Hand-over after the visit to the inspection firm

They check bridges, roofs and radio masts, and build their own field equipment. They want a four-rotor camera drone, 60 a year, that one crew can carry in a van.

**Carrying.** 2.5 kg of payload, which includes the stabilised camera mount. The camera is their 42-megapixel mirrorless with a 35 mm lens: 0.82 kg together, 1/4-20 tripod thread. At most 10 kg at take-off, everything on board. 15 minutes in the air with the camera.

**Picture.** The camera must turn round and round without stopping, look 40° above the horizon, and look straight down while the aircraft leans by 20°. No landing gear in a level picture.

**Van.** The shelf space is 520 x 430 x 650 mm high. Propellers may come off for the drive; nothing else.

**Knocks and failures.** Landings reach 3 g, sometimes on one end of the gear. They fly near people, so one failed flight computer must not end the flight, and a parachute must work even when the main supply is dead. Descent at no more than 7.5 m/s; the canopy's opening pull is 600 N.

**Field use.** Dry weather, -5 to +40 °C. Batteries are changed on site, without tools, by someone in a hurry who may try one upside down.

**Money.** They aim at 9,000 euros an aircraft in parts and labour, without the camera.

**Who makes it.** Their own small light-engineering shop. It isn't set up to cut carbon fibre, and there is no money for moulds.

## Design

**What the flight time asks of the rotors**

I plan on 8.5 kg with the camera and 9.0 kg with the last 0.5 kg of payload. Each rotor then holds up 21 to 22 N. I want twice that for gusts and climbing, so each must reach 45 N: 4 x 45 / (9.0 x 9.81) = 2.0.

Propellers of 444 mm need about 620 W in theory to hover at 8.5 kg, and I allow 1,200 W from the battery. A 22.2 V, 16 Ah pack holds 355 Wh, or 17.8 minutes. With 330 mm propellers the power rises by 444/330 to about 1,610 W, and the pack is empty after 13 minutes.

Eight rotors would survive a dead motor. But four more motors, controllers and propellers weigh 1.3 kg, which takes 9.0 kg past the 10 kg limit. I stay with four and let the parachute cover a dead motor. Close to the ground the canopy has no time to open, so drop tests must find the height it needs before any flight near people. Below that height a dead motor stays an open hazard. The crew would have to close off the ground on low jobs, and I have yet to ask the firm whether it can. If not, the aircraft needs spare rotors and a higher mass limit.

The motors are bought 380 rpm/V outrunners. At 45 A they give 45 x 60 / (2π x 380) = 1.1 N m, my estimate for 45 N at 7,000 rpm.

**Getting a 625 mm airframe onto a 520 mm shelf**

The rotors stand 544 mm apart, which leaves 100 mm between blade tips. With fixed arms the airframe is about 625 mm square. Arms that swing back level would run into the leg drives and antennas at the hub's sides. So the arms fold down by 90° beside the legs, and the skids set the footprint: 466 x 384 mm.

**A hinge that thrust pushes shut**

Each arm turns on a 5 mm steel pin in a forked block between the hub plates. Its tail reaches behind the pin and lies on the block's floor, so lift presses the arm against a solid stop. Full thrust makes 45 N x 227 mm = 10.2 N m. The tail bears about 11.5 mm behind the pin, so it pushes with some 890 N.

The lock is a sprung cross bar over the tail. It holds the arm up against its own weight and carries no thrust. Two knobs pull it back 7 mm, and a ramp on the tail pushes it back when the arm is lifted. A folded arm just hangs; nothing clips it to the leg. For the drive it needs a strap or clip, which isn't in the model yet.

**Bought carbon, where cheap sheet would break**

The hub is two 2 mm plates, 35 mm apart, with the battery and electronics between them. Plates and tubes are carbon fibre laminate, bought ready cut and drilled, as the shop isn't set up to cut it. Phenolic laminate could be sawn in the shop and costs little. But full thrust puts an estimated 80 MPa into the plates, close to where phenolic breaks; woven carbon breaks at some 400. Carbon conducts, so the boards stand 8 mm off the plates and the antennas outside them. The 28 mm arm tubes are easy: 45 N x 178 mm / 785 mm³ = 10 MPa. The 16 mm skid tubes need the carbon as much as the plates do, as the check shows.

**Legs that leave the picture and still take a one-ended landing**

Fixed legs would stand in the view whenever the camera turns sideways. Each leg therefore swings out by 80°, driven by a small gear motor and an M4 screw. The nut travels 31 mm at 5.25 mm/s, about 6 seconds. If the aircraft leans towards the side it films, a raised skid would still dip into view. So the autopilots must be set to turn the nose after the camera and keep it within 30° of the camera's heading, and in a lean the camera must pan no faster than the nose can follow. The drive gives at least 0.95 N m by estimate. The leg weighs about 0.18 kg, so even with all of it at the skid it needs 0.18 x 9.81 x 0.37 = 0.65 N m. The screw's thread is too shallow to be driven back, so there is no brake.

A 3 g landing puts 130 N on a leg. At the skid's end, 190 mm off, that twists the pivot with 24.7 N m. The two pivot bushes stand 19.3 mm apart between middles, and the worse one takes an estimated 1,460 N: 1,460 / (8 x 6.5) = 28 MPa, where the plastic bears about 60. The 8 mm pin bends at about 120 MPa. A 6 mm pin with the same end thread would see 300 MPa, and annealed 303 steel yields at 205.

**Holding the camera level**

Geared drives have backlash, which shows in the picture, so all three axes are direct-drive motors of 0.25 N m, 0.5 at peak. They can be this small because each axis passes through the balance point of what it carries. A 1 mm error with 1.67 kg, the cradle at full payload, costs only 16 mN m. The tripod slot lets the camera slide 3 mm sideways and 6 mm fore and aft each way to balance another lens.

Pan runs through a slip ring, roll has 45° each way, and tilt goes 45° up and 125° down. One joint design serves three times: two 12 x 21 x 5 bearings on a hollow shaft, with the cables inside. The mount's plate sits on eight silicone balls, so its weight squeezes them and can't pull them out. A threaded ring releases the joints and camera as one unit once its set screw is loosened.

**Coming down when something fails**

Two autopilots each have their own supply and satellite antenna. A changeover board passes the second one's outputs when the first one's heartbeat stops. A separate trigger board with its own cell stops the motors and releases the parachute.

A spring throws out a 4 m² canopy. At 9 kg and a drag coefficient of 0.8 it falls at √(2 x 88 / (1.225 x 0.8 x 4)) = 6.7 m/s. The spring loads the latch with about 103 N. On a plain catch, friction would ask more than the small servo's rated 0.1 N m, so the hook bears on a ball bearing.

The canopy pulls on a milled beam screwed to four standoffs, so that both plates share the 600 N. The beam sees about 120 MPa where it thins to 4 mm; 7075 yields near 500.

**Battery and wiring**

The pack slides in from the tail onto a blade plug, behind a door with two thumb screws. Two ribs key it, so an upside-down pack stops short of the blades. All drives at their peak draw about 186 A; the plug is rated for 200 A, the pack for 160 A, or 320 A for 10 s. Each arm's harness is gripped at the hinge, and a coil of slack inside the tube feeds the fold.

**What sixty a year does to the shapes**

Covers and canister fittings are printed in PA12, since moulds are ruled out. Hinges, leg drives and gimbal arms are milled from 7075, with inside corners mostly of 3.2 mm radius or more for ordinary cutters. Pins, shafts and collars are turned. Motors, controllers, radios, bearings and the canopy are bought, and the carbon plates and tubes come ready cut.

**Assembly and service**

The bottom plate gets its posts, standoffs and power board. Then come the arms, rear ones first, the small boards while a driver still has room, and the leg drives. The top plate arrives with parachute and mast already on it and closes the hub. Gimbal, battery and propellers go on last. Reaching the power board means lifting the top plate, which is slow.

**Check against the brief**

- Payload 2.5 kg: not shown yet. The estimated thrust is 2.0 times the weight, with nothing to spare, so it must be measured on a stand; strength is judged below.
- Take-off mass 10 kg: not shown yet. I plan on 9.0 kg, but my piece-by-piece estimate is 0.5 kg higher, only 5% under the limit, so a full set of parts must be weighed. That mass would leave the thrust at 1.9 times the weight and the descent at 6.9 m/s. To get back to twice the weight, the airframe must become lighter or the motors stronger.
- 15 minutes with the camera: to be tested. By calculation it takes 84% of the pack, and about 92% at full payload. At the piece-by-piece mass it takes about 92% with the camera, and the whole pack at full payload. That is thin, because a cold pack gives less. How much it gives at -5 °C must be worked out before release; if that is under 92%, the pack must grow or the airframe lose weight.
- Camera angles: met, endless pan, 45° up in a hover, 125° down, 45° of roll.
- Clear level picture: met by calculation with the legs up. In a hover the skids stay above the view. With the nose 20° down, a skid's front end lies 519 mm to the side and 261 mm ahead of the pan axis, 63° off the nose. The lens sees 27° to each side, so with the camera up to 30° off the nose the skids stay out. How well the nose follows in gusts is to be tested.
- Van space: met, 466 x 384 x 589 mm with arms folded and propellers off.
- Full thrust: met by calculation. The plates see 80 MPa, a fifth of the 400 at which the carbon breaks.
- 3 g landing on one end: met by calculation. The pivot holds, and the skid tube sees 130 N x 168 mm / 227 mm³ = 96 MPa. That would leave phenolic no margin, but it is about a quarter of what the carbon takes.
- One failed flight computer: met in the layout; to be tested. The changeover board itself is single, so I still have to work out what the motors do when it fails.
- Parachute without main supply: met in the layout; to be tested.
- Descent 7.5 m/s: 6.7 calculated, but 7.2 in air at 40 °C with the piece-by-piece mass; to be tested.
- 600 N opening pull: met in the beam; the plates, and the locks that then hold the arms up, are to be tested. The roll joint's bearings reach about their static rating, so they are replaced after a parachute landing.
- Dry use, -5 to +40 °C: slots cool the pack; to be tested.
- Battery change: no tools, and keyed; to be tested with gloves.
- 9,000 euros: not costed. Printed covers, four rotors and one repeated gimbal joint serve it. Ready-cut carbon costs more than phenolic sheet sawn in the shop, so the costing must use the ready-cut price.

design.py (build123d, millimetres) builds the pieces and their assembly, and ends with product, the parts list, where each made piece names the folder of its shop programs. Its other words: bodies: what moves as one, the first standing still; joins: how the copies of a body hold; joints: a tree, each at 0 in the pose drawn; stops: copies that meet at the end of a range; loops: pins that close a linkage; couples: gears, screws, belts and cables; springs: their two ends; cables: drawn only; order: each copy with the way it comes from, and how far; show: about six seconds of the product at work; yearly: how many are made in a year; spec: the ratings, loads, sizes and flows of such a product; drives: what moves each axis; tools: tool points with their payload; balances: it walks, flies, swims or balances. Part 1 of 4:

FILE: design.py
"""Inspection quadrotor: folding arms, retracting legs, three-axis camera gimbal and parachute."""

import math
from functools import cache, partial

from build123d import *


X, Y, Z = Vector(1, 0, 0), Vector(0, 1, 0), Vector(0, 0, 1)
ORIGIN = (0, 0, 0)
CUT = Mode.SUBTRACT
BOTH = (1, -1)
PITCH = {2: 0.4, 2.5: 0.45, 3: 0.5, 4: 0.7}
CLEAR = {2: 2.4, 2.5: 2.9, 3: 3.4, 4: 4.5}
HEAD_ROOM = {2.5: 5, 3: 6}


def polar(r, degrees):
    return r * math.cos(math.radians(degrees)), r * math.sin(math.radians(degrees))


def ring_of(r, count, first=0):
    return [polar(r, first + 360 * k / count) for k in range(count)]


def mirrored(points):
    """The points and their images across x = 0."""
    return [(s * x, y) for s in BOTH for x, y in points]


def quartered(points):
    return [(sx * x, sy * y) for sx in BOTH for sy in BOTH for x, y in points]


def level(points, z):
    return [(x, y, z) for x, y in points]


def sideways(points, y):
    return [(x, y, z) for x, z in points]


# ---------------------------------------------------------------- sizes: hub
PLATE = 2
DECK_Z, BAY = 381, 35  # underside of the hub; room between its plates
FLOOR_Z = DECK_Z + PLATE
ROOF_Z = FLOOR_Z + BAY
TOP_Z = ROOF_Z + PLATE
NOSE = [(25, -150), (66, -130), (69.5, -100)]  # right half
HUB_SIDE, TAIL_Y = 112, 145
LOBE_IN, LOBE_OUT, LOBE_HALF = 124, 150, 21  # the plates' corners over the hinges
PLATE_R, LOBE_ROOT = 3, 6  # radii of the outline; the lobes' roots bear the arms' moments
COVER_WALL, COLUMN_D, PEG_D, COLUMN_HOLE = 2, 6, 3, 3.3
COVER_LOW, PRINT_GAP = FLOOR_Z + 0.4, 0.15  # covers slide in under the top plate; glue gap at printed seats
MID_Z = (COVER_LOW + ROOF_Z) / 2
NOSE_COLUMNS = mirrored([(31, -142.5), (62, -126), (65, -105)])
SIDE_COLUMNS = [(108, 22.5), (108, 57)]
TAIL_PEGS = [(65.3, 107), (65.3, 127)]
SIDE_PORT_Y, SMA_HOLE, SMA_D, SMA_PITCH, SMA_L = 46, 6.5, 6.35, 0.706, 11  # SMA bulkhead, 1/4-36 UNS
LAMP_AT = (-82, 70)  # the status lamp looks down
NOSE_SLOTS, NOSE_SLOT_Z = [(-5, 0.5), (2.5, 15)], 7.5  # status light and memory card
DOOR_T, DOOR_SCREW_X, DOOR_GAP, SQUEEZE = 3, 65.3, 2, 1  # the foam pads are this much thicker than their gaps
GUIDE_X, BEAM_Y = 63.5, (45, 69)  # eight standoffs guide the battery; four of them carry the bridle's beam
BEAM_SCREWS, PLAIN_STANDOFFS = mirrored([(GUIDE_X, y) for y in BEAM_Y]), mirrored([(45, -125), (GUIDE_X, -45), (GUIDE_X, 117)])
STANDOFFS = PLAIN_STANDOFFS + BEAM_SCREWS
BATTERY_W, BATTERY_L, BATTERY_H = 120, 204, 32
BATTERY_Y = TAIL_Y - DOOR_T - DOOR_GAP - BATTERY_L
GRIP_W, GRIP_DEEP, GRIP_LIP, GRIP_Z = 64, 18, 3, (6, 21, 29)  # three fingers hook up behind the lip
STOP_T, STOP_H, STOP_PLAY = 7, 7.5, 0.2  # the battery's front stop
RIB_X, RIB_W, RIB_L, RIB_LEAD, RIB_PLAY = 52, 6, 15, 1.5, 0.5  # two ribs on the stop key the pack: upside down it can't reach the blades
STOP_SCREWS = mirrored([(x, BATTERY_Y - STOP_T / 2) for x in (10, RIB_X)])
BOARD_T, POWER_T, BOARD_LIFT = 1.6, 2.5, 8
POWER_SIZE, POWER_AT, PLUG_EARS = (92, 42), (0, -88), mirrored([(25.5, 12)])
POWER_HOLES = PLUG_EARS + mirrored([(41.5, -17)])
SMALL_SIZE, SMALL_HOLES = (30, 40), [(10.5, 15.5), (-10.5, -15.5)]  # trigger and retract boards
CHANGEOVER_SIZE, CHANGEOVER_HOLES = (32, 44), [(11.5, 17.5), (-11.5, -17.5)]
BAY_X, BAY_Y = 85, 40  # middle of the side bays
TRIGGER_AT, RETRACT_AT, CHANGEOVER_AT, RADIO_X = (BAY_X, -BAY_Y), (-BAY_X, BAY_Y), (-BAY_X, -43), 80
BOARD_POSTS = [(cx + x, cy + y) for (cx, cy), some in ((POWER_AT, POWER_HOLES), (TRIGGER_AT, SMALL_HOLES), (RETRACT_AT, SMALL_HOLES), (CHANGEOVER_AT, CHANGEOVER_HOLES)) for x, y in some]
PLUG_AT, BLADE_SLOT = (0, 12), (1.9, 8.4)  # where the plugs go, from each board's middle
XT60_Y = {"front": 12.4, "rear": -4.4}  # right-angle XT60 sockets look out over both ends of the power board
XT60_HALF, XT60_BACK = 3.6, 7.65  # their tails, from the middle and from the board's edge
POWER_SOCKETS = {"changeover": (-25.5, -17), "gimbal": (-2, -17), "first autopilot": (19.5, -17), "second autopilot": (31, -17), "retract": (-6.5, 2.6), "video": (6.5, 2.6),
                 **{f"{end} {side} signal": (s * 31, y) for side, s in (("left", -1), ("right", 1)) for end, y in (("front", 2.6), ("rear", -6.4))}}
CHANGEOVER_SOCKETS = {"link": (5, -17.8), "first autopilot": (2, -10.2), "second autopilot": (2, 2.4), "receiver": (-9, 10.2), "radio": (-10, 17.8), "trigger": (4.6, 10.2), "button": (0, 17.8)}
TRIGGER_SOCKETS = {"link": (4, -15.8), "cell": (-9, 16), "servo": (0.5, 15.8), "safety": (-11, 5.5)}
RETRACT_SOCKETS = {"link": (7.5, -15.8), "lamp": (-11.5, -7.8), "right motor": (10.8, -6.5), "left motor": (10.8, 3.5), "right limits": (-9.5, 16), "left limits": (0, 16)}
PILOT_Y, PILOT_SIZE, PILOT_PAD = -129, (46, 36, 12), 2
PILOT_SOCKETS = {"signals": (-1, 2, 20), "satellite": (1, -3, 9), "supply": (1, 8, 8)}  # side, place along it and width
PLUG_DEPTH, PLUG_H, PLUG_GAP, EAR_T, BLADES = 15, 11, 0.5, 3, [5.5 * k for k in range(-3, 4)]  # three blades a pole, and the gauge's between them
GIMBAL_PORT, CHUTE_PORT, MAST_PORT, PORT_D = (-68, -72), (66, -20), (0, -87), 12  # holes for grommets
KEY_HOLE = 8  # under the canister's screws

# ---------------------------------------------------------------- sizes: arms
ARM_ANGLES = (-135, -45, 45, 135)  # front left, front right, rear right, rear left
DIHEDRAL = 5
FOLD_R, FOLD_Z, FOLD_RANGE = 161, 393.5, 90
BLOCK_BACK, BLOCK_FRONT, BLOCK_HALF, BLOCK_GAP = -41, 9, 19, 13.1
BLOCK_LOW, BLOCK_HIGH = FLOOR_Z - FOLD_Z, ROOF_Z - FOLD_Z
BLOCK_WALL, BLOCK_FLOOR = -33, -7  # rear wall's face; the floor, whose top and edge are the two stops
BLOCK_TOP_SCREWS = [(x, s * 16) for x in (-36, -16) for s in BOTH]
BLOCK_LOW_SCREWS = [(x, s * 16) for x in (-36, -25) for s in BOTH]
PIVOT_D, PIVOT_PLAY, BUSH_D = 5, 0.02, 7  # the fold pins run in 5 x 7 x 5 flanged bushes
BUSH_L, BUSH_FLANGE, FLANGE_T, PIVOT_HEAD, PIVOT_SCREW = 5, 11, 1, 9, 3
LOCK_X, LOCK_Z, LOCK_D, LOCK_TRAVEL, LOCK_SEAT = -20.5, 8, 6, 7, 1.5
PIN_THREAD, LOCK_THREAD = 7, 6
LOCK_HALF, NOTCH_Z = BLOCK_HALF + 0.2, LOCK_Z + 5
LOCK_SPRING_D, LOCK_WIRE, LOCK_SPRING_X = 4, 0.5, -38
LOCK_SPRING_L = LOCK_X - LOCK_D / 2 + LOCK_SEAT - LOCK_SPRING_X
SOCKET_AT = (11, 7)  # where the tube's axis starts, from the pivot
SOCKET_L, SOCKET_HALF, SOCKET_HIGH, TONGUE_HALF, TAIL_X = 39, 16, 16.5, 12, -23.5
SOCKET_FLOOR, SOCKET_PIN_X, SOCKET_SCREWS, SOCKET_LUG = 3, 18, [(24, -20.5), (33, -20.5)], 7
TAIL_RAMP = [(TAIL_X, 3.2), (-16, BLOCK_FLOOR)]  # greased; it pushes the lock bar back along its slots as the arm is lifted
TAIL_GAP, SOCKET_WAY, POD_WAY = 9, (6.5, 12), (-4, 12)  # the harness passes between the tail's prongs; height and size of its two holes
HARNESS_D, LINER_BORE = 7, 10  # two 3.5 leads and three signal cores in a braid; their bullet plugs pass the liners
NOTCHES, NOTCH_FROM, NOTCH_W, NOTCH_DEEP = (7, 31), 8.2, 3.2, 2.7  # between the clamp's bands
TUBE_D, TUBE_WALL, TUBE_L, TUBE_PLAY, SLIT = 28, 1.5, 161, 0.05, 2.6
ARM_L = 217  # socket to motor axis
POD = [(-52, 17), (-30, 30), (37, 18)]  # half outline round the motor axis
POD_ROOM = [(-49, 14), (-30, 20.5), (-23, 26.1), (27, 17.2)]
POD_TOP, POD_LOW, POD_ROOF, DOME_LOW, DOME_R, DOME_X = 9, -12.5, 4.5, -28, 74, -4
POD_SCREWS = [(x, s * y) for x, y in ((-30, 25), (32, 13)) for s in BOTH]
SLEEVE_X, SLEEVE_R, SLEEVE_END, SLEEVE_PIN_X, SLEEVE_SCREW, SLEEVE_LUG = -84, 16, -41, -68, (-78, -19.8), 6
VENTS, VENT_W, VENT_L, VENT_Z = range(-24, 13, 4), 2.2, 10.5, -3.2
LAMP_HALF = 7
ESC_SCREWS, ESC_PAD, ESC_SEAT = [(-14, 0), (20, 0)], 0.5, 7.5
MOTOR_HOLES = ring_of(12.5, 4, 45)  # M3 on a 25 circle
BELL_R, PROP_SEAT, PROP_HUB, PROP_SCREWS = 31.5, 34, 4, ring_of(6, 2)  # propeller: 4 pilot, two M3 at 12
PROP_ANGLES = (96, 72, -86, -94)
CAMBER = 0.04  # of the chord, outside the hub; 45 N at 7000 rpm
BLADE = [(8, 14, 0, 3.2, 0, -0.2), (22, 22, 10, 3.8, -1, -0.5), (36, 33, 19, 3.6, -3, -1.5), (52, 43, 19, 3.2, -4, -1.5), (75, 46, 16, 2.8, -4, -1),
         (110, 42, 12, 2.4, -3, 0), (150, 33, 9, 1.9, -2, 0.5), (185, 24, 7, 1.5, -1.5, 1), (210, 15, 6, 1.1, -2, 1.5), (222, 5, 6, 0.7, -4, 1.5)]  # radius, chord, twist, thickness, sweep, rise

# ---------------------------------------------------------------- sizes: legs
LEG_X, LEG_Z, LEG_RANGE = 149, 375, 80
SKID_X, SKID_Z, SKID_D, SKID_L, FOAM_D, FOAM_L = 221, 12, 16, 380, 24, 97
SPLAY = math.degrees(math.atan2(SKID_X - LEG_X, LEG_Z - SKID_Z))
LEG_L = math.hypot(SKID_X - LEG_X, LEG_Z - SKID_Z)
LEG_D, LEG_TUBE_L, GLUE_GAP = 22, 331, 0.1
COLLAR_AT, COLLAR_D, COLLAR_L, COLLAR_TOP, COLLAR_PIN = 25.5, 25, 28, 4, 16
COLLAR_SCREWS = [(0, 5), (0, -5)]
SCREW_X, FORK_ANGLE, TRUNNION_D = -17, 52, 6  # lead screw from the pivot; the fork's rise with the leg down
NUT_HIGH, NUT_LOW = (-SCREW_X * math.tan(math.radians(a)) for a in (FORK_ANGLE, FORK_ANGLE - LEG_RANGE))
FORK_L = math.hypot(SCREW_X, NUT_HIGH)
LEVER_HALF, FORK_GAP, FORK_FLOOR, CHEEK_Y, CHEEK_T = 9.4, 4.5, 7, 14, 3
LEG_PIN_D, LEG_PIN_HEAD, LEG_PIN_SCREW, LEG_WASHER = 8, 12, 4, (12, 4.3, 1)
LEG_BUSH_D, LEG_BUSH_L, LEG_BUSH_FLANGE = 10, 7.5, 15  # the leg pins run in 8 x 10 x 7.5 flanged bushes
BOSS_R, BOSS_BLEND, BOSS_HALF = 8, 4.2, CHEEK_Y - FLANGE_T - 0.1  # the lever's boss holds its bushes apart, against a landing on one end of the skid
OVERRUN = 0.5  # of the nut, past each limit switch
BRACKET_X, SHELF_END, SHELF_LOW, SHELF_TOP = (-54, -35), -8, 27.5, 31
BRACKET_SCREWS = [(x, s * 6.5) for x in (-50.5, -41) for s in BOTH]
CHEEK_SCREWS, THRUST_SCREWS = [(-49.5, 20), (-49.5, 31), (-40, 25.5)], [(SCREW_X + s * 5.5, -22.8) for s in BOTH]
CHEEK_DOWELS, DOWEL_L = [((BRACKET_SCREWS[0][0] + BRACKET_SCREWS[2][0]) / 2, 13), (-43, 31)], 35  # they line both cheeks up, and bear the landing's moment
THRUST_X, THRUST_Z, THRUST_SEAT, THRUST_BORE = (-26, -8), (-26, -19.5), -21.8, 9.05  # a 4 x 9 x 4 thrust bearing
CAP_SCREWS = [(-27.5, 6.5), (-27.5, -6.5)]
LIMITS = [(SCREW_X - 7, NUT_HIGH), (SCREW_X - 7, NUT_LOW)]  # screws of the limit switches
N20 = (10, 12, 24)
TEE_HIGH, TEE_R, TEE_HALF, TEE_SCREW, TEE_LUG, TEE_PIN = 33, 13.8, 22, (-16.5, 25.5), 5.5, 9
TEE_SEAT = LEG_L - COLLAR_AT - COLLAR_TOP - LEG_TUBE_L

# ---------------------------------------------------------------- sizes: gimbal
POST_X, POST_Y, POST_W, POST_T, POST_FOOT, POST_LOW = 66, 93, 11, 12, 28, 321
POST_TOP_SCREWS, POST_LOW_SCREWS = [(0, 3), (0, -3)], [(10.5, 0), (-10.5, 0)]
DAMPERS, DAMPER_H, DAMPER_NECK = [(73, 74), (52, 78)], 17, 8
TRAY_Z = POST_LOW + DAMPER_H
SOCKET_HOLES, DOWEL_AT = ring_of(13, 4, 45), (12, 0)
COUPLING_Z, COUPLING_D, COUPLING_PITCH, COUPLING_SPIGOT = 316, 42, 1.5, 34  # where plug and socket meet; thread M42 x 1.5
COUPLING_RELIEF, RING_RELIEF, RING_SCREW_Z, FLANGE_R = (8, 11), (-4, -0.5), -2.2, 19.7
COUPLING_ROOF, CONNECTOR_D = 9, 14  # the dowel enters the roof 10 deep, before the ring's thread can start
GIMBAL_Z, PAN_Z, PAN_POSE = 142, 303, 3
ROLL_OFFSET, PAN_OFFSET = 4, 25  # the roll and pan axes pass through the centres of what they carry: beside and behind the cradle's middle
JOINT_D, JOINT_L, EYE_T, EYE_BORE, BAR_W = 45, 28, 8, 31.5, 25
HOUSING_SCREWS, LID_SCREWS, BELL_SCREWS = ring_of(19, 4, 45), ring_of(19, 2, 90), ring_of(12, 4, 45)
ENCODER_SCREWS, LEAD_HOLE, LEAD_WAY, ENCODER_RING = [polar(12.7, -35), polar(12.7, 215)], (0, -13.5), 2.6, (10, 15.5)
ENCODER_MAGNET, ENCODER_CHIP = (19, 14, 5), (0, 12.4)  # the chip lies square to the ring, level with its middle
JOINT_BEARING, BEARING_LOW, BEARING_HIGH = (12, 21, 5), 1, 17  # two 6801 bearings
SHAFT_D, SHAFT_BORE, SHAFT_HEAD, SHAFT_FLANGE, BELL_WEB = JOINT_BEARING[0], 9, 12.5, 29.5, 1.5  # the cables' plugs pass the bore
CAP_T, CAP_ROOM = 5.5, 4  # the cap's recess takes the encoder's plug and the turn of its wires
SHAFT_PILOT, SEAT_R = SHAFT_HEAD + 0.05, (JOINT_BEARING[1] - 0.01) / 2  # the outer rings are pressed in
GROOVE_W, GROOVE_DEEP = 8.4, 5  # cable grooves
GROOVE_WAY, KNEE_WAY = 10, (-8.2, 10)  # cable holes that pass the plugs: through a groove's floor; height and size in the knee
ROLL_STOPS, TILT_STOP, DOWEL_PRESS = mirrored([(26, -8.5)]), (8, 18), 0.02  # pins beyond the ranges keep a hand from winding the cables up
YOKE_Y, CRADLE_X, IDLER_X, IDLER_D = 76, 83, -93, 26
ROLL_Y = YOKE_Y + EYE_T + JOINT_L
TILT_X = CRADLE_X + JOINT_L
PAN_REACH, YOKE_X = ROLL_Y - PAN_OFFSET, (IDLER_X + EYE_T - ROLL_OFFSET, TILT_X - ROLL_OFFSET)
PAN_UP = PAN_Z - JOINT_L - GIMBAL_Z
ELBOW_LOW, POST_HIGH = 98, 120  # the lap of pan arm and roll post, above the roll axis
KNEE_OUT, KNEE_IN = 3, 5
ELBOW_SCREWS = [(z, s * 8.5) for z in (ELBOW_LOW + 6, POST_HIGH - 6) for s in BOTH]
YOKE_SCREWS, IDLER_SCREWS = [(YOKE_Y + EYE_T / 2, s * 8.5) for s in BOTH], ring_of(9.8, 3, 60)
CONTROLLER_X, CONTROLLER_SIZE = -64, (62, 22, 30)
CONTROLLER_SCREWS = [(-81, 0), (-37, 8.5)]
YOKE_WINDOW, CONTROLLER_SOCKETS = (-75, -42), [-70.5 + 6 * k for k in range(5)]  # the controller is plugged through the yoke bar
SIDE_T, SIDE_HALF, SIDE_TOP, BASE_Z, BASE_T, BASE_Y = 8, 14, 28, -40, 6, (-14, 26)
BASE_SCREWS = [(s * 8, BASE_Z + BASE_T / 2) for s in BOTH]
SIDE_SCREW_Z = -4  # a screw in each side's front edge
LENS_X, LENS_Z, TRIPOD_AT = 13, 1, (33, 8)
SET_BACK = 4  # the camera stands this far back in the cradle, which then balances on the tilt axis
TRIPOD_SEAT = TRIPOD_AT[0], TRIPOD_AT[1] + SET_BACK
TRIM, TRIPOD_WASHER = (3, 6), (25, 6.6, 2)  # the camera slides this far each way, sideways and fore and aft, to balance another lens
THROAT_D, CLAW_D, CLAW_NECK = 46.1, 49.5, 2  # E mount
BRIDGE_Y, BRIDGE_T, BRIDGE_Z = -38, 4, (8, 26)
BRIDGE_SCREWS = [(x, z) for x in (-49, 70) for z in (11.5, 22)]
SENSOR_X, SENSOR_SCREWS = (-66, 8), [(-58, 6), (0, 6)]

# ---------------------------------------------------------------- sizes: parachute and mast
CAN_D, CAN_WALL, CAN_LOW, CAN_HIGH, RIM_D, RIM_LOW, RIM_TOP, LID_T = 94, 1.5, 9, 134, 98, 128, 136, 3
CAN_BORE = CAN_D - 2 * CAN_WALL
CAN_FLOOR, CAN_SPIGOT, CAN_SCREWS, CAN_TURN = 5, 19, ring_of(20, 4, 45), -25  # the latch stands a little to the front
CAN_VENTS, CAN_VENT_HALF, CAN_VENT_H = [90 - CAN_TURN + a for a in range(-75, 76, 30)], 11.5, 7.5  # 700 mm2 of air inlet behind the piston
TUBE_VENTS, TUBE_VENT_D, TUBE_VENT_Z = [90 - CAN_TURN + a for a in (-45, -15, 15, 45)], 14, 34  # 600 mm2 more, once the piston has started
EYELETS, EYELET_D, EYELET_Z = (10, 190), 7, 52  # a rod through them holds the piston down while the canopy is packed
ROD_GROOVE = (6, 7)  # across the foot of the canopy's sleeve, so that the lid is latched with the rod still in
PISTON_LOW, PISTON_TOP, PISTON_CROWN, LIP_D = 21, 48, 3, 87
CHUTE_SPRING_D, CHUTE_WIRE, CHUTE_SPRING_FREE = 58, 3.5, 150  # 208 N cocked and 45 N at the lip: 11 J throw the canopy some 3 m
LID_HINGE, KNUCKLE_HALF, KNUCKLE_D, HINGE_TURN = (-54, 137), 8, 8, -19  # the hinge lies behind the canister
LID_PLUG, LID_PIN_L = 6, 2 * (KNUCKLE_HALF + 4)  # the plug centres the lid and stiffens it against the spring
EAR_HALF, EAR_Z = 8, (CAN_HIGH + 0.2, RIM_TOP + LID_T + 2)
SADDLE_LOW, SADDLE_HIGH = 58, 80  # the lid flies right over, and lands with its centre of percussion on a saddle behind the tube
SERVO_AT, SERVO_Y, SERVO_EARS = (55.1, 90), 3, (-8.6, 19.2)
HOOD_X, HOOD_BACK, HOOD_Z, HOOD_WALL = (61.5, 71), 20, (78, 108), 1.5  # holds the safety switch
HORN_L, HORN_PIN, HORN_ANGLE, SERVO_RANGE = 10, 7, 12, 60
HORN_END = tuple(a + b for a, b in zip(SERVO_AT, polar(HORN_PIN, HORN_ANGLE)))
LATCH_AT, LATCH_TAIL, LATCH_Y = (54, 117), (68, 114), (-12, -9)
CATCH_AT, ROLLER = (LATCH_AT[0] + 1, 130), (4, 9, 4)  # a 684 bearing; it stands outside the latch's pivot, so that the spring draws the hook shut
LATCH_MID, FORK_HALF = sum(LATCH_Y) / 2, ROLLER[2] / 2 + 0.2
SAFETY_AT, SAFETY_L = (61, 118.5), 25  # a ball lock pin blocks the latch until it is drawn for flight
LINK_L, LINK_T, LINK_Y = math.dist(HORN_END, LATCH_TAIL), 1.5, -12.2
SERVO_PLUG = (51, 16, 64)  # behind the bracket's lower lug, so that the lead rises straight into the servo
BEAM_FOOT, BEAM_WEB, BEAM_STEPS, BEAM_EYE = 4, 8, [(55, 10), (22, 18)], (11.5, 7)  # the bridle's anchor: half length and height of its steps; height and size of its eye
MAST_Y, MAST_D, MAST_TOP, MAST_FLANGE, MAST_SCREWS = -110, 8, 576, 3, ring_of(10, 2)
PUCK_X, PUCK_D, PUCK_H = 50.5, 51, 11
WRAP_Z, WRAP_PITCH, WRAP_REACH = (455, 545), 15, 3.4  # spiral wrap round the mast and the two leads in front of it


# ---------------------------------------------------------------- features
def outline(plane, points):
    """A sketch through the corners (u, v) or (u, v, radius)."""
    with BuildSketch(plane) as sketch:
        Polygon(*[p[:2] for p in points], align=None)
        for u, v, r in (p for p in points if len(p) > 2):
            fillet(sketch.vertices().sort_by_distance((u, v, 0))[0], r)
    return sketch.sketch


def upright(points, z0, z1, mode=Mode.ADD):
    """An outline in x, y, from z0 to z1."""
    extrude(outline(Plane.XY.offset(z0), points), z1 - z0, dir=Z, mode=mode)


def across(points, y0, y1, mode=Mode.ADD):
    """An outline in x, z, from y0 to y1."""
    extrude(outline(Plane.XZ.offset(-y0), points), y1 - y0, dir=Y, mode=mode)


def slab(xs, ys, zs, r=0, mode=Mode.ADD):
    """A block between two values on each axis; r rounds its upright edges."""
    (x0, x1), (y0, y1), (z0, z1) = sorted(xs), sorted(ys), sorted(zs)
    upright([(x, y, r) if r else (x, y) for x, y in ((x0, y0), (x1, y0), (x1, y1), (x0, y1))], z0, z1, mode)


def rods(points, way, d, length, mode=Mode.ADD):
    with Locations(*[Plane(p, z_dir=way).location for p in points]):
        Cylinder(d / 2, length, align=(Align.CENTER, Align.CENTER, Align.MIN), mode=mode)


def holes(points, way, d, depth):
    rods(points, way, d, depth, CUT)


def tapped(points, way, d, depth):
    """Blind threads, with the core hole three pitches deeper."""
    holes(points, way, d, depth)
    holes(points, way, d - PITCH[d], depth + 3 * PITCH[d])


def counterbored(points, way, d, depth, sunk):
    holes(points, way, CLEAR[d], depth)
    holes(points, way, HEAD_ROOM[d], sunk)


def slots(plane, ends, width, depth, mode=CUT):
    """Round-ended slots between pairs of centres, along the plane's normal."""
    with BuildSketch(plane) as sketch:
        for a, b in ends:
            with Locations(((a[0] + b[0]) / 2, (a[1] + b[1]) / 2)):
                SlotCenterToCenter(math.dist(a, b), width, rotation=math.degrees(math.atan2(b[1] - a[1], b[0] - a[0])))
    extrude(sketch.sketch, depth, dir=plane.z_dir, mode=mode)


def revolved(profile, mode=Mode.ADD):
    """A profile in r, z about the z axis."""
    revolve(outline(Plane.XZ, profile), Axis.Z, mode=mode)


def blend(sketch, near, r):
    """Rounds the sketch's corners that lie nearest to the given points."""
    for u, v in near:
        fillet(sketch.vertices().sort_by_distance((u, v, 0))[0], r)


def whole(half):
    """A half outline and its image across v = 0."""
    return [*half, *[(p[0], -p[1], *p[2:]) for p in half[::-1]]]


def relief(r, step, z0, z1):
    """A thread's relief groove in a profile."""
    return [(r, z0), (r + step, z0), (r + step, z1), (r, z1)]


def turned(profile):
    with BuildPart() as piece:
        revolved(profile)
    return piece.part


def tube(d, bore, length, z=0):
    return turned([(bore / 2, z), (d / 2, z), (d / 2, z + length), (bore / 2, z + length)])


def spot(frame, point):
    return tuple((frame * Pos(*point)).position)


def way_of(frame, way):
    return tuple((frame * Pos(way)).position - frame.position)


def seats(points, way):
    """Places whose z points along way: for a screw, the side that its head is on."""
    return [Plane(p, z_dir=way).location for p in points]


def within(frames, places):
    return [frame * place for frame in frames for place in places]


# ---------------------------------------------------------------- frames
HINGES = [Rot(0, 0, a) * Pos(FOLD_R, 0, FOLD_Z) for a in ARM_ANGLES]
SOCKET_FRAME = Pos(SOCKET_AT[0], 0, SOCKET_AT[1]) * Rot(0, -DIHEDRAL, 0)
ARMS = within(HINGES, [SOCKET_FRAME])
PODS = within(ARMS, [Pos(ARM_L, 0, 0)])
MOTORS = within(PODS, [Pos(0, 0, POD_TOP)])
ROTORS = [m * Rot(0, 0, a) for m, a in zip(MOTORS, PROP_ANGLES)]
RETRACTS = [Rot(0, 0, a) * Pos(LEG_X, 0, LEG_Z) for a in (0, 180)]  # right, left
LEGS = within(RETRACTS, [Rot(0, -SPLAY, 0)])
SKIDS = within(LEGS, [Pos(0, 0, -LEG_L)])
GIMBAL = Pos(0, 0, GIMBAL_Z) * Rot(0, 0, PAN_POSE) * Pos(-ROLL_OFFSET, -PAN_OFFSET, 0)
JOINTS = [GIMBAL * Plane(at, x_dir=arm, z_dir=out).location for at, arm, out in (((ROLL_OFFSET, PAN_OFFSET, PAN_UP), Y, Z), ((ROLL_OFFSET, ROLL_Y, 0), Z, -Y), ((TILT_X, 0, 0), Y, -X))]
BELLS = [JOINTS[0] * Rot(0, 0, -90 - PAN_POSE), *JOINTS[1:]]
IDLER = GIMBAL * Plane((IDLER_X, 0, 0), x_dir=Y, z_dir=-X).location
CAN = Pos(0, 0, TOP_Z) * Rot(0, 0, CAN_TURN)
LID = CAN * Rot(0, 0, HINGE_TURN)
SERVO = CAN * Plane((SERVO_AT[0], SERVO_Y, SERVO_AT[1]), x_dir=-Z, z_dir=-Y).location
CORNERS = [Location(), Rot(0, 0, 180), Pos(0, 0, 2 * MID_Z) * Rot(180, 0, 0), Pos(0, 0, 2 * MID_Z) * Rot(0, 180, 0)]  # rear right, front left, front right, rear left


def plan(frames, points):
    return [spot(f, (x, y, 0))[:2] for f in frames for x, y in points]


def on_arm(x, z):
    """A point given from the fold's pivot, in the socket's own frame."""
    return spot(SOCKET_FRAME.inverse(), (x, 0, z))[::2]


POSTS = quartered([(POST_X, POST_Y)])
PEGS, COVER_SCREWS = mirrored(TAIL_PEGS), NOSE_COLUMNS + quartered(SIDE_COLUMNS)
TOP_SCREWS = plan(HINGES, BLOCK_TOP_SCREWS) + plan(RETRACTS, BRACKET_SCREWS) + PLAIN_STANDOFFS
POST_SCREWS = [(px + x, py + y) for px, py in POSTS for x, y in POST_TOP_SCREWS]
SHELF_SCREWS = [(px + x, py + y) for px, py in POSTS for x, y in POST_LOW_SCREWS]


# ---------------------------------------------------------------- hub
def hub_outline():
    corner = lambda r, off, rounding=PLATE_R: (math.sqrt(0.5) * (r + off), math.sqrt(0.5) * (r - off), rounding)
    lobe = [(NOSE[2][0], NOSE[2][0] + LOBE_HALF * math.sqrt(2), LOBE_ROOT), corner(LOBE_OUT, -LOBE_HALF), corner(LOBE_OUT, LOBE_HALF), corner(LOBE_IN, LOBE_HALF, LOBE_ROOT), (HUB_SIDE, 63, PLATE_R)]
    half = [*[(x, y, PLATE_R) for x, y in NOSE[:2]], *[(x, -y, r) for x, y, r in lobe], *lobe[::-1], (NOSE[2][0], TAIL_Y, PLATE_R)]
    return half + [(-x, y, r) for x, y, r in half[::-1]]


def make_top_plate():
    with BuildPart() as plate:
        upright(hub_outline(), 0, PLATE)
        holes(level(TOP_SCREWS + BEAM_SCREWS + plan([CAN], CAN_SCREWS) + plan([Pos(0, MAST_Y)], MAST_SCREWS), 0), Z, CLEAR[3], PLATE)
        holes(level(PEGS + COVER_SCREWS, 0), Z, COLUMN_HOLE, PLATE)
        holes(level([CHUTE_PORT, MAST_PORT], 0), Z, PORT_D, PLATE)
        slots(Plane.XY, [((x, y - 10), (x, y + 10)) for x, y in quartered([(56, 52)])], 4.4, PLATE)  # let the battery's warm air out
    return plate.part


def make_bottom_plate():
    with BuildPart() as plate:
        upright(hub_outline(), 0, PLATE)
        holes(level(plan(HINGES, BLOCK_LOW_SCREWS) + plan(RETRACTS, BRACKET_SCREWS) + STANDOFFS + POST_SCREWS + BOARD_POSTS, 0), Z, CLEAR[3], PLATE)
        holes(level(PEGS + STOP_SCREWS, 0), Z, COLUMN_HOLE, PLATE)
        holes(level([LAMP_AT], 0), Z, SMA_HOLE, PLATE)
        holes(level([GIMBAL_PORT], 0), Z, PORT_D, PLATE)
        holes(level(plan([CAN], CAN_SCREWS), 0), Z, KEY_HOLE, PLATE)
        slots(Plane.XY, [((x, y - 25), (x, y + 25)) for x, y in [(0, 75), *mirrored([(38, -20), (38, 75)])]], 14, PLATE)  # air for the battery
    return plate.part


def columns(points, ends):
    """A cover's columns, with pilot holes for tapping screws in their top (1) or bottom (-1) ends."""
    rods(level(points, COVER_LOW), Z, COLUMN_D, ROOF_Z - COVER_LOW)
    for s in ends:
        holes(level(points, ROOF_Z if s > 0 else COVER_LOW), -s * Z, 2.2, 9)


def make_nose_cover():
    (ax, ay), (bx, by), (cx, cy) = NOSE
    half = [(ax, ay, 6), (bx, by, 6), (cx, cy), (cx - COVER_WALL, cy), (bx - 1.8, by + 1.4, 4), (ax - 0.5, ay + COVER_WALL, 4)]
    with BuildPart() as cover:
        upright(half + [(-p[0], *p[1:]) for p in half[::-1]], COVER_LOW, ROOF_Z)
        columns(NOSE_COLUMNS, [1])
        slots(Plane.XZ.offset(-ay - 4), [((a + 1, FLOOR_Z + NOSE_SLOT_Z), (b - 1, FLOOR_Z + NOSE_SLOT_Z)) for a, b in NOSE_SLOTS], 2.6, 5)
    return cover.part


def make_side_cover():
    inner, start, mid = HUB_SIDE - COVER_WALL, CHEEK_Y + CHEEK_T + 2, MID_Z
    with BuildPart() as cover:
        upright([(HUB_SIDE, start), (HUB_SIDE, 62.5), (101.5, 72), (100.2, 70.5), (inner, 61.6), (inner, start)], COVER_LOW, ROOF_Z)
        columns(SIDE_COLUMNS, BOTH)
        holes([(inner, SIDE_PORT_Y, mid)], X, SMA_HOLE, COVER_WALL)
        slots(Plane.YZ.offset(inner), [((y, mid - 9), (y, mid + 9)) for y in (27, 32, 37)], 2.5, COVER_WALL)
    return cover.part


def make_tail_cover():
    out, end = NOSE[2][0], TAIL_Y - DOOR_T
    with BuildPart() as cover:
        slab((out - COVER_WALL, out), (101, end), (COVER_LOW, ROOF_Z))
        slab((BATTERY_W / 2 + 1, out), (end - 10, end), (COVER_LOW, ROOF_Z))
        columns(TAIL_PEGS, [])
        rods(level(TAIL_PEGS, COVER_LOW - PLATE), Z, PEG_D, TOP_Z + PLATE - COVER_LOW)
        holes([(DOOR_SCREW_X, end, MID_Z)], -Y, 4, 7)
    return cover.part


def make_battery_door():
    with BuildPart() as door:
        across([(x, z, 2) for x, z in whole([(s * NOSE[2][0], ROOF_Z - MID_Z - 0.3) for s in BOTH])], 0, DOOR_T)
        holes([(s * DOOR_SCREW_X, 0, 0) for s in BOTH], Y, CLEAR[3], DOOR_T)
        slots(Plane.XZ.offset(-DOOR_T), [((x, -9), (x, 9)) for x in range(-45, 46, 10)], 3, DOOR_T)
    return door.part


def bare_board(size, screws, t=BOARD_T):
    with BuildPart() as board:
        slab((-size[0] / 2, size[0] / 2), (-size[1] / 2, size[1] / 2), (0, t), 2)
        holes(level(screws, 0), Z, 3.2, t)
    return board.part


def make_power_board():
    (x0, y0), (w, l) = PLUG_AT, BLADE_SLOT
    with BuildPart() as board:
        add(bare_board(POWER_SIZE, POWER_HOLES, POWER_T))
        slots(Plane.XY, [((x0 + x, y0 - (l - w) / 2), (x0 + x, y0 + (l - w) / 2)) for x in BLADES], w, POWER_T)
        holes(level(mirrored([(POWER_SIZE[0] / 2 - XT60_BACK, y + s * XT60_HALF) for y in XT60_Y.values() for s in BOTH]), 0), Z, 2.7, POWER_T)
    return board.part


def make_trigger_board():
    return bare_board(SMALL_SIZE, SMALL_HOLES)


def make_retract_board():
    return bare_board(SMALL_SIZE, SMALL_HOLES)


def make_changeover_board():
    return bare_board(CHANGEOVER_SIZE, CHANGEOVER_HOLES)


def make_battery():
    blade_z, (low, mouth, high) = BOARD_LIFT + POWER_T + PLUG_H / 2, GRIP_Z
    with BuildPart() as pack:
        slab((-BATTERY_W / 2, BATTERY_W / 2), (0, BATTERY_L), (0, BATTERY_H), 4)
        chamfer(pack.edges().filter_by(Plane.XY), 2)
        half = [(2.1, 0), (1.1, 1.5), (1.1, 2.5), (0.75, 5), (0.75, 6.5), (1.1, 8), (1.1, 11)]  # a lead-in, and a sprung contact that lets the pack shift in its bay
        for x in BLADES:
            upright([(x + u, y) for u, y in half] + [(x - u, y) for u, y in half[::-1]], blade_z - 4.2 - BAY + BATTERY_H, blade_z + 4.5, CUT)
        for x in (RIB_X, -RIB_X):  # keyways
            slab((x - RIB_W / 2 - RIB_PLAY, x + RIB_W / 2 + RIB_PLAY), (0, RIB_L + RIB_PLAY), (0, STOP_H + RIB_PLAY), mode=CUT)
        slab((-GRIP_W / 2, GRIP_W / 2), (BATTERY_L - GRIP_DEEP, BATTERY_L), (low, mouth), mode=CUT)
        slab((-GRIP_W / 2, GRIP_W / 2), (BATTERY_L - GRIP_DEEP, BATTERY_L - GRIP_LIP), (low, high), mode=CUT)
    return pack.part


def make_battery_stop():  # takes the pack's push and shake off the plug
    side, front = BATTERY_W / 2 + STOP_PLAY, BATTERY_Y - STOP_T
    half = [(side - 2.7, front), (side + 5.8, front + 8.5), (side + 5.8, BATTERY_Y + 15), (side + 1.8, BATTERY_Y + 15), (side, BATTERY_Y + 11), (side, BATTERY_Y, 3)]
    rib = whole([(0, RIB_W / 2), (RIB_L - 2 * RIB_LEAD, RIB_W / 2), (RIB_L, RIB_W / 2 - RIB_LEAD)])
    with BuildPart() as stop:
        upright(half + [(-p[0], *p[1:]) for p in half[::-1]], 0, STOP_H)
        for x in (RIB_X, -RIB_X):
            upright([(x + v, BATTERY_Y + u) for u, v in rib], 0, STOP_H)
        holes(level(STOP_SCREWS, 0), Z, 2.2, STOP_H)
    return stop.part


def make_battery_plug():  # from the power board's middle
    face, (ex, ey), tail = BATTERY_Y - PLUG_GAP - POWER_AT[1], PLUG_EARS[0], PLUG_AT[1]
    with BuildPart() as plug:
        slab((-20, 20), (face - PLUG_DEPTH, face), (0, PLUG_H), 1)
        slab((-ex - 4, ex + 4), (ey - 4, ey + 4), (0, EAR_T), 2)
        holes(level(PLUG_EARS, 0), Z, 3.2, EAR_T)
        for x in BLADES:
            upright([(x - 0.75, face), (x + 0.75, face), (x + 0.75, face + 9), (x + 0.2, face + 10.5), (x - 0.2, face + 10.5), (x - 0.75, face + 9)], PLUG_H / 2 - 4, PLUG_H / 2 + 4)
            slab((x - 0.75, x + 0.75), (tail - 3.3, tail + 3.3), (-POWER_T - 0.6, 0))
    return plug.part


XT60_NOSE, XT60_L = [(-6.8, 0.9), (5, 0.9), (6.8, 2.7), (6.8, 5.5), (5, 7.3), (-6.8, 7.3)], 22  # keyed; the plug's length with its sleeved cups


def make_power_socket():  # XT60, right angle: y = 0 is the board's edge
    with BuildPart() as socket:
        slab((-7.75, 7.75), (-9.5, 0), (0, 8.2))
        across(XT60_NOSE, 0, 7.7)
        rods([(s * XT60_HALF, -XT60_BACK, 0) for s in BOTH], -Z, 2.5, POWER_T + 0.6)
    return socket.part


def make_power_plug():  # XT60
    with BuildPart() as plug:
        across([(-8, 0), (5.6, 0), (8, 2.4), (8, 5.8), (5.6, 8.2), (-8, 8.2)], 0, 16)
        across([(x - math.copysign(0.015, x), z) for x, z in XT60_NOSE], 0, 8, CUT)
        rods([(s * XT60_HALF, 16, 4.1) for s in BOTH], Y, 5, XT60_L - 16)
    return plug.part


def module(size, sockets):
    """A cased electronic unit, with a row of keyed sockets in its top."""
    w, l, h = size
    with BuildPart() as case:
        slab((-w / 2, w / 2), (-l / 2, l / 2), (0, h), 2)
        chamfer(case.edges().group_by(Axis.Z)[-1], 0.8)
        for k in range(sockets):
            x = (k - (sockets - 1) / 2) * 9
            slab((x - 3.5, x + 3.5), (2 - l / 2, 6 - l / 2), (h - 4, h), mode=CUT)
    return case.part


def make_autopilot():
    with BuildPart() as pilot:
        add(module(PILOT_SIZE, 0))
        for s, y, w in PILOT_SOCKETS.values():
            slab((s * (PILOT_SIZE[0] / 2 - 4), s * PILOT_SIZE[0] / 2), (y - w / 2, y + w / 2), (PILOT_SIZE[2] / 2 - 2.2, PILOT_SIZE[2] / 2 + 2.2), mode=CUT)
        for a, b in NOSE_SLOTS:
            slab((a, b), (-PILOT_SIZE[1] / 2, 5 - PILOT_SIZE[1] / 2), (NOSE_SLOT_Z - PILOT_PAD - 1.3, NOSE_SLOT_Z - PILOT_PAD + 1.3), mode=CUT)
    return pilot.part


def pad(w, l, h):
    with BuildPart() as piece:
        slab((-w / 2, w / 2), (-l / 2, l / 2), (0, h), 1)
    return piece.part


def bulkhead():
    """An SMA or panel bush through a side cover or the bottom plate: z = 0 is the outside."""
    rods([(0, 0, -SMA_L)], Z, SMA_D, SMA_L)
    rods([ORIGIN], Z, 9, 2)


def make_whip_antenna():
    with BuildPart() as whip:
        bulkhead()
        rods([(0, 0, 2)], Z, 7, 3)
        with Locations((0, 0, 4)):
            Sphere(3.9)
        down = Vector(0, *polar(1, 180 - 9))
        with Locations(Plane((0, 0, 4), z_dir=down).location):
            Cone(3.4, 3, 44, align=(Align.CENTER, Align.CENTER, Align.MIN))
            with Locations((0, 0, 44)):
                Cone(2.6, 1.2, 38, align=(Align.CENTER, Align.CENTER, Align.MIN))
    return whip.part


def make_video_antenna():
    with BuildPart() as antenna:
        bulkhead()
        with BuildLine() as stalk:
            Spline((0, 0, 2), (0, -19, 48), tangents=(Z, (0, -0.6, 0.8)))
        with BuildSketch(Plane.XY.offset(2)):
            Circle(2.2)
        sweep(path=stalk.line)
        with Locations((0, -25, 56)):
            Sphere(15)
    return antenna.part


def make_stub_antenna():
    with BuildPart() as stub:
        bulkhead()
        revolved([(0, 2), (3.8, 2), (3.2, 30, 2), (0, 30)])
    return stub.part


def make_status_lamp():
    with BuildPart() as lamp:
        bulkhead()
        rods([(0, 0, 2)], Z, 5.5, 2)
    return lamp.part


def make_arming_button():  # case and plunger in one piece
    with BuildPart() as button:
        slab((-4.5, 4.5), (-4.5, 4.5), (-SMA_L, -COVER_WALL), 0.5)
        rods([(0, 0, -COVER_WALL)], Z, SMA_D, COVER_WALL + 3)
        rods([(0, 0, 3)], Z, 4.5, 3)
    return button.part


# ---------------------------------------------------------------- arms
def make_hinge_block():
    with BuildPart() as block:
        across([(BLOCK_BACK, BLOCK_LOW), (BLOCK_FRONT, BLOCK_LOW, 9), (BLOCK_FRONT, 17, 2), (-3, 17, 5.5), (-10, BLOCK_HIGH), (BLOCK_BACK, BLOCK_HIGH)], -BLOCK_HALF, BLOCK_HALF)
        slab((BLOCK_WALL, 30), (-BLOCK_GAP, BLOCK_GAP), (BLOCK_FLOOR, BLOCK_HIGH), 5.2, CUT)
        slab((BLOCK_FLOOR, 30), (-BLOCK_GAP, BLOCK_GAP), (BLOCK_LOW, BLOCK_FLOOR), mode=CUT)
        slab((BLOCK_BACK, BLOCK_WALL + 6), (-7, 7), (NOTCH_Z, BLOCK_HIGH), mode=CUT)  # cable notch
        slots(Plane.XZ.offset(-BLOCK_HALF), [((LOCK_X - LOCK_TRAVEL, LOCK_Z), (LOCK_X, LOCK_Z))], LOCK_D + 0.1, 2 * BLOCK_HALF)
        across([(-19, -5.5, 2.2), (-11, -5.5, 2.2), (-11, 2, 2.2), (-19, 2, 2.2)], -BLOCK_HALF, BLOCK_HALF, CUT)
        holes([(0, -BLOCK_HALF, 0), (-23, -BLOCK_HALF, 17)], Y, PIVOT_D, 2 * BLOCK_HALF)
        holes([(BLOCK_WALL, 0, LOCK_Z)], -X, LOCK_SPRING_D + 0.5, BLOCK_WALL - LOCK_SPRING_X)
        tapped(level(BLOCK_TOP_SCREWS, BLOCK_HIGH), -Z, 3, 7)
        tapped(level(BLOCK_LOW_SCREWS, BLOCK_LOW), Z, 3, 7)
    return block.part


HARNESS_Z = (NOTCH_Z + BLOCK_HIGH) / 2


def make_harness_grip():  # it fills the cable notch, so that the fold draws on the slack in the tube and not on the plug
    with BuildPart() as grip:
        slab((BLOCK_BACK, BLOCK_WALL), (-7, 7), (NOTCH_Z, BLOCK_HIGH))
        holes([(BLOCK_BACK, 0, HARNESS_Z)], X, HARNESS_D, BLOCK_WALL - BLOCK_BACK)
        slab((BLOCK_BACK, BLOCK_WALL), (-0.1, 0.1), (HARNESS_Z, BLOCK_HIGH), mode=CUT)
    return grip.part


def pivot_profile(d, head, length):
    r = (d - PIVOT_PLAY) / 2
    return [(0, 1.5), (head / 2 - 0.5, 1.5), (head / 2, 1), (head / 2, 0), (r, 0), (r, 0.4 - length), (r - 0.4, -length), (0, -length)]


def pivot_pin(d, head, length, end_screw):
    with BuildPart() as pin:
        revolved(pivot_profile(d, head, length))
        tapped([(0, 0, -length)], Z, end_screw, PIN_THREAD)
    return pin.part


FOLD_PIN_L, LEG_PIN_L = 2 * BLOCK_HALF, 2 * (CHEEK_Y + CHEEK_T)


def make_fold_pin():
    return pivot_pin(PIVOT_D, PIVOT_HEAD, FOLD_PIN_L, PIVOT_SCREW)


LOCK_PROFILE = [(0, LOCK_HALF), (LOCK_D / 2 - 0.3, LOCK_HALF), (LOCK_D / 2, LOCK_HALF - 0.3), (LOCK_D / 2, 0.3 - LOCK_HALF), (LOCK_D / 2 - 0.3, -LOCK_HALF), (0, -LOCK_HALF)]
KNOB_PROFILE = [(1.7, 0), (4.5, 0), (4.5, 3.5), (4, 4), (3, 4), (3, 1.2), (1.7, 1.2)]


def make_lock_bar():
    with BuildPart() as bar:
        revolved(LOCK_PROFILE)
        for s in BOTH:
            tapped([(0, 0, s * LOCK_HALF)], -s * Z, 3, LOCK_THREAD)
        holes([(-LOCK_D / 2, 0, 0)], X, LOCK_SPRING_D + 0.2, LOCK_SEAT)
    return bar.part


def make_lock_knob():
    return turned(KNOB_PROFILE)


def make_lock_spring():
    return tube(LOCK_SPRING_D, LOCK_SPRING_D - 2 * LOCK_WIRE, LOCK_SPRING_L)

def tube_seat(mouth, way, depth):
    """The bore for an arm tube, with its lead-in."""
    r = (TUBE_D + TUBE_PLAY) / 2
    holes([mouth], way, 2 * r, depth)
    with Locations(Plane(mouth, z_dir=way).location):
        Cone(r + 0.4, r, 0.4, align=(Align.CENTER, Align.CENTER, Align.MIN), mode=CUT)


def clamp_screws(points, half):
    """Across the slit: clear in the near ear, tapped in the far one."""
    holes(sideways(points, -half), Y, CLEAR[3], half)
    holes(sideways(points, 0), Y, 3, half + 4)
    holes(sideways(points, -half), -Y, HEAD_ROOM[3], 10)


def make_arm_socket():
    low, keel, ledge = SOCKET_SCREWS[0][1] - 4, -SOCKET_HIGH - 0.5, LOCK_Z - LOCK_D / 2 - 0.1
    with BuildPart() as socket:
        with BuildSketch(Plane.YZ) as barrel:
            RectangleRounded(2 * SOCKET_HALF, 2 * SOCKET_HIGH, 12)
            with Locations((0, low / 2)):
                RectangleRounded(2 * SOCKET_LUG, -low, 1)
            blend(barrel, [(s * SOCKET_LUG, -SOCKET_HIGH) for s in BOTH], 4.2)
        extrude(amount=SOCKET_L)
        slab((-40, 0), (-TONGUE_HALF, TONGUE_HALF), (-SOCKET_HIGH, SOCKET_HIGH))
        across([*[on_arm(*p) for p in TAIL_RAMP], (*on_arm(11.5, BLOCK_FLOOR), 3.2), (3, keel), (18, keel, 3.2), (18, low - 1), (SOCKET_L + 1, low - 1), (SOCKET_L + 1, SOCKET_HIGH + 1),
                on_arm(-8, 24), (*on_arm(-8, ledge), 3.2), (*on_arm(TAIL_X, ledge), 1)], -20, 20, Mode.INTERSECT)
        tube_seat((SOCKET_L, 0, 0), -X, SOCKET_L - SOCKET_FLOOR)
        holes([(SOCKET_FLOOR, 0, SOCKET_WAY[0])], -X, SOCKET_WAY[1], 30)
        slots(Plane.XY.offset(low), [((-45, 0), (-24.5, 0))], TAIL_GAP, 30)
        slots(Plane.XY.offset(low), [((14, 0), (SOCKET_L + 3, 0))], SLIT, 12)
        for y in (SOCKET_HALF, NOTCH_DEEP - SOCKET_HALF):
            slots(Plane.XZ.offset(-y), [((x, s * NOTCH_FROM), (x, s * SOCKET_HIGH)) for x in NOTCHES for s in BOTH], NOTCH_W, NOTCH_DEEP)
        holes(sideways([on_arm(0, 0)], -TONGUE_HALF), Y, BUSH_D, 2 * TONGUE_HALF)
        holes([(SOCKET_PIN_X, -SOCKET_HALF, 0)], Y, 3, 2 * SOCKET_HALF)
        clamp_screws(SOCKET_SCREWS, SOCKET_LUG)
    return socket.part


TUBE_PINS = (SOCKET_PIN_X - SOCKET_FLOOR, ARM_L + SLEEVE_PIN_X - SOCKET_FLOOR)


def make_arm_tube():
    with BuildPart() as arm:
        add(tube(TUBE_D, TUBE_D - 2 * TUBE_WALL, TUBE_L))
        holes([(0, -TUBE_D / 2, z) for z in TUBE_PINS], Y, 3.1, TUBE_D)
    return arm.part


def pod_side(x):
    (x0, y0), (x1, y1) = POD[1:]
    return y0 + (y1 - y0) * (x - x0) / (x1 - x0)


def make_motor_mount():
    face, low, roof = POD[0][0], SLEEVE_SCREW[1] - 3.7, POD_TOP - POD_ROOF
    with BuildPart() as mount:
        upright(whole([POD[0], (*POD[1], 3), (*POD[2], 3)]), POD_LOW, POD_TOP)
        with BuildSketch(Plane.YZ.offset(SLEEVE_X)) as sleeve:
            Circle(SLEEVE_R)
            with Locations((0, low / 2)):
                RectangleRounded(2 * SLEEVE_LUG, -low, 1)
            blend(sleeve, [(s * SLEEVE_LUG, -SLEEVE_R + 1) for s in BOTH], 4.2)
        extrude(amount=face - SLEEVE_X)
        with BuildSketch(Plane.YZ.offset(face)) as hump:  # the sleeve runs on over the pod
            Circle(SLEEVE_R)
            Rectangle(2 * POD[0][1], 2 * POD_TOP)
            blend(hump, [(s * 13.2, POD_TOP) for s in BOTH], 4.2)
            with Locations((0, -15)):
                Rectangle(40, 30, mode=CUT)
        extrude(amount=SLEEVE_END - face)
        across([(SLEEVE_SCREW[0] + 5, -SLEEVE_R - 0.5, 3.2), (face + 1, -SLEEVE_R - 0.5), (face + 1, -30), (SLEEVE_SCREW[0] + 5, -30)], -15, 15, CUT)
        upright(whole([*[(*p, 4.2) for p in POD_ROOM], (POD_ROOM[3][0], LAMP_HALF), (45, LAMP_HALF)]), POD_LOW, roof, CUT)
        tube_seat((SLEEVE_X, 0, 0), X, SOCKET_FLOOR + TUBE_L - ARM_L - SLEEVE_X)
        holes([(face - 2, 0, POD_WAY[0])], X, POD_WAY[1], 8)
        slots(Plane.XY.offset(low), [((SLEEVE_X - 3, 0), (-62, 0))], SLIT, 11)
        slots(Plane.XZ.offset(-30), [((x, VENT_Z - (VENT_L - VENT_W) / 2), (x, VENT_Z + (VENT_L - VENT_W) / 2)) for x in VENTS], VENT_W, 60)
        counterbored(level(MOTOR_HOLES, roof), Z, 3, POD_ROOF, 1.8)
        holes([(0, 0, roof), (-26, 0, roof)], Z, 8, POD_ROOF)  # for the shaft's end and the motor's leads
        tapped(level(POD_SCREWS, POD_LOW), Z, 2.5, 7)
        holes(level(ESC_SCREWS, roof), Z, 2.5, POD_ROOF)
        holes([(SLEEVE_PIN_X, -SLEEVE_R, 0)], Y, 3, 2 * SLEEVE_R)
        clamp_screws([SLEEVE_SCREW], SLEEVE_LUG)
    return mount.part


def make_pod_cover():
    shape = whole([(POD[0][0] + 0.3, POD[0][1]), (*POD[1], 3), (*POD[2], 3)])
    centre = Pos(DOME_X, 0, DOME_LOW + DOME_R) * Rot(90, 0, 0)
    with BuildPart() as room:
        upright(whole([(*p, 4.2) for p in POD_ROOM]), DOME_LOW, POD_LOW + 1)
        with Locations(centre):
            Sphere(DOME_R - 1.6, mode=Mode.INTERSECT)
    with BuildPart() as cover:
        upright(shape, DOME_LOW - 1, POD_LOW - 1.5)
        with Locations(centre):
            Sphere(DOME_R, mode=Mode.INTERSECT)
        upright(shape, POD_LOW - 1.5, POD_LOW)
        add(room.part, mode=CUT)
        counterbored(level(POD_SCREWS, DOME_LOW), Z, 2.5, POD_LOW - DOME_LOW, POD_LOW - 2.5 - DOME_LOW)
    return cover.part


def make_speed_controller():
    with BuildPart() as esc:
        slab((-20, 26), (-13, 13), (-11, 0), 1.5)
        for y in range(-9, 10, 3):
            slab((-16, 22), (y - 0.7, y + 0.7), (-11, -8.5), mode=CUT)
        counterbored(level(ESC_SCREWS, -11), Z, 2.5, 11, 11 - ESC_SEAT)
    return esc.part


def make_thermal_pad():
    with BuildPart() as sheet:
        slab((-19, 25), (-12, 12), (0, ESC_PAD), 1)
        holes(level(ESC_SCREWS, 0), Z, CLEAR[2.5], ESC_PAD)
    return sheet.part


def make_arm_lamp():
    with BuildPart() as lamp:
        slab((POD_ROOM[3][0] + 2, POD[2][0] - 0.5), (0.1 - LAMP_HALF, LAMP_HALF - 0.1), (POD_LOW, POD_TOP - POD_ROOF), 1)
    return lamp.part


def make_motor_base():
    with BuildPart() as base:
        revolved([(6.5, 0), (22, 0), (22, 2.5), (28, 3.5), (28, 5), (16, 5), (16, 6), (10, 6), (10, 9), (9, 9), (9, 24), (6.5, 24), (6.5, 19), (5.5, 19), (5.5, 7), (6.5, 7)])
        holes(level(MOTOR_HOLES, 0), Z, 3, 6)
        holes(level(ring_of(21.5, 8, 22.5), 0), Z, 7, 6)
    return base.part


def toothed(bore, root, tip, count, width, z0, z1):
    """A stator's laminations: a ring with teeth and pole shoes."""
    with BuildPart() as stack:
        with BuildSketch(Plane.XY.offset(z0)):
            Circle(tip)
            Circle(tip - 1, mode=CUT)
            with PolarLocations(tip, count, 180 / count):
                Rectangle(4, 1.4, mode=CUT)
            Circle(root)
            with PolarLocations((root + tip) / 2 - 0.5, count):
                Rectangle(tip - root, width)
            Circle(bore, mode=CUT)
        extrude(amount=z1 - z0)
    return stack.part


def wound(stack, r0, r1, count, width, z0, z1):
    """Coils round those teeth, joined by their end connections."""
    with BuildPart() as coils:
        with BuildSketch(Plane.XY.offset(z0)):
            with PolarLocations((r0 + r1) / 2, count):
                Rectangle(r1 - r0, width)
        extrude(amount=z1 - z0)
        add(tube(2 * r0 + 3, 2 * r0 + 1, 1, z0 + 0.5))
        add(stack, mode=CUT)
    return coils.part


@cache
def make_motor_stator():
    return toothed(9, 15.5, 26, 18, 2.6, 9, 23)


def make_motor_windings():
    return wound(make_motor_stator(), 16.5, 24.4, 18, 5.4, 6.5, 25.5)


def make_motor_bell():
    ribs = [p for k in range(7) for p in ((BELL_R, 8.4 + 2.2 * k), (BELL_R - 0.9, 8.7 + 2.2 * k), (BELL_R - 0.9, 9.5 + 2.2 * k), (BELL_R, 9.8 + 2.2 * k))]
    with BuildPart() as bell:
        revolved([(29.3, 6), (BELL_R - 0.5, 6), (BELL_R, 6.5), *ribs, (BELL_R, 25), (28.5, 31), (11, 32), (11, PROP_SEAT), (3, PROP_SEAT), (3, 24), (4, 24), (4, 27), (11, 27), (11, 29.5), (27, 29), (29.3, 25)])
        for a in range(0, 360, 36):  # the fan's windows between ten spokes
            upright([polar(24, a + 4), polar(35, a + 3), polar(35, a + 33), polar(24, a + 32)], 25.5, 30, CUT)
        holes(level(ring_of(18.5, 10, 18), 28), Z, 7, 5)
        holes(level(PROP_SCREWS, PROP_SEAT), -Z, 3, 6)
    return bell.part


def magnet_ring(bore, back, outer, count, z0, z1):
    with BuildPart() as ring:
        with BuildSketch(Plane.XY.offset(z0)):
            Circle(outer)
            Circle(bore, mode=CUT)
            with PolarLocations(bore, count):
                Rectangle(2 * (back - bore), 1.2, mode=CUT)
        extrude(amount=z1 - z0)
    return ring.part


def make_motor_magnets():
    return magnet_ring(26.4, 27.6, 29.3, 22, 8.5, 23.5)


def make_motor_shaft():  # with its circlip under the lower bearing
    return turned([(0, 0.3), (3, 0.3), (3, 1.2), (4.2, 1.2), (4.2, 2), (3, 2), (3, PROP_SEAT), (2, PROP_SEAT), (2, PROP_SEAT + 5.5), (0, PROP_SEAT + 5.5)])


@cache
def make_propeller_ccw():
    upper, lower = [(0.5, 0), (0.4, 0.38), (0.15, 0.56), (-0.2, 0.42), (-0.5, 0)], [(-0.5, 0), (-0.2, -0.3), (0.15, -0.44), (0.4, -0.34), (0.5, 0)]
    sections = []
    for r, chord, twist, thick, sweep_y, rise in BLADE:
        at, arch = Pos(r, sweep_y, PROP_HUB / 2 + rise) * Rot(twist, 0, 0), CAMBER * chord * (twist > 0)
        sections.append(Face(Wire([Edge.make_spline([Vector(spot(at, (0, u * chord, v * thick + arch * (0.5 - 4 * u**2)))) for u, v in side], parameters=[0, 1, 2, 3, 4]) for side in (upper, lower)])))
    with BuildPart() as blade:
        loft(sections)
    with BuildPart() as propeller:
        with PolarLocations(0, 2):
            add(blade.part)
        rods([ORIGIN], Z, 22, PROP_HUB)
        holes([ORIGIN], Z, 4, PROP_HUB)
        holes(level(PROP_SCREWS, 0), Z, 3.2, PROP_HUB)
    return propeller.part


def make_propeller_cw():
    return mirror(make_propeller_ccw(), Plane.XZ)


WASHER_PROFILE = [(2.1, 0), (10, 0), (10, 1.5), (9.5, 2), (2.1, 2)]
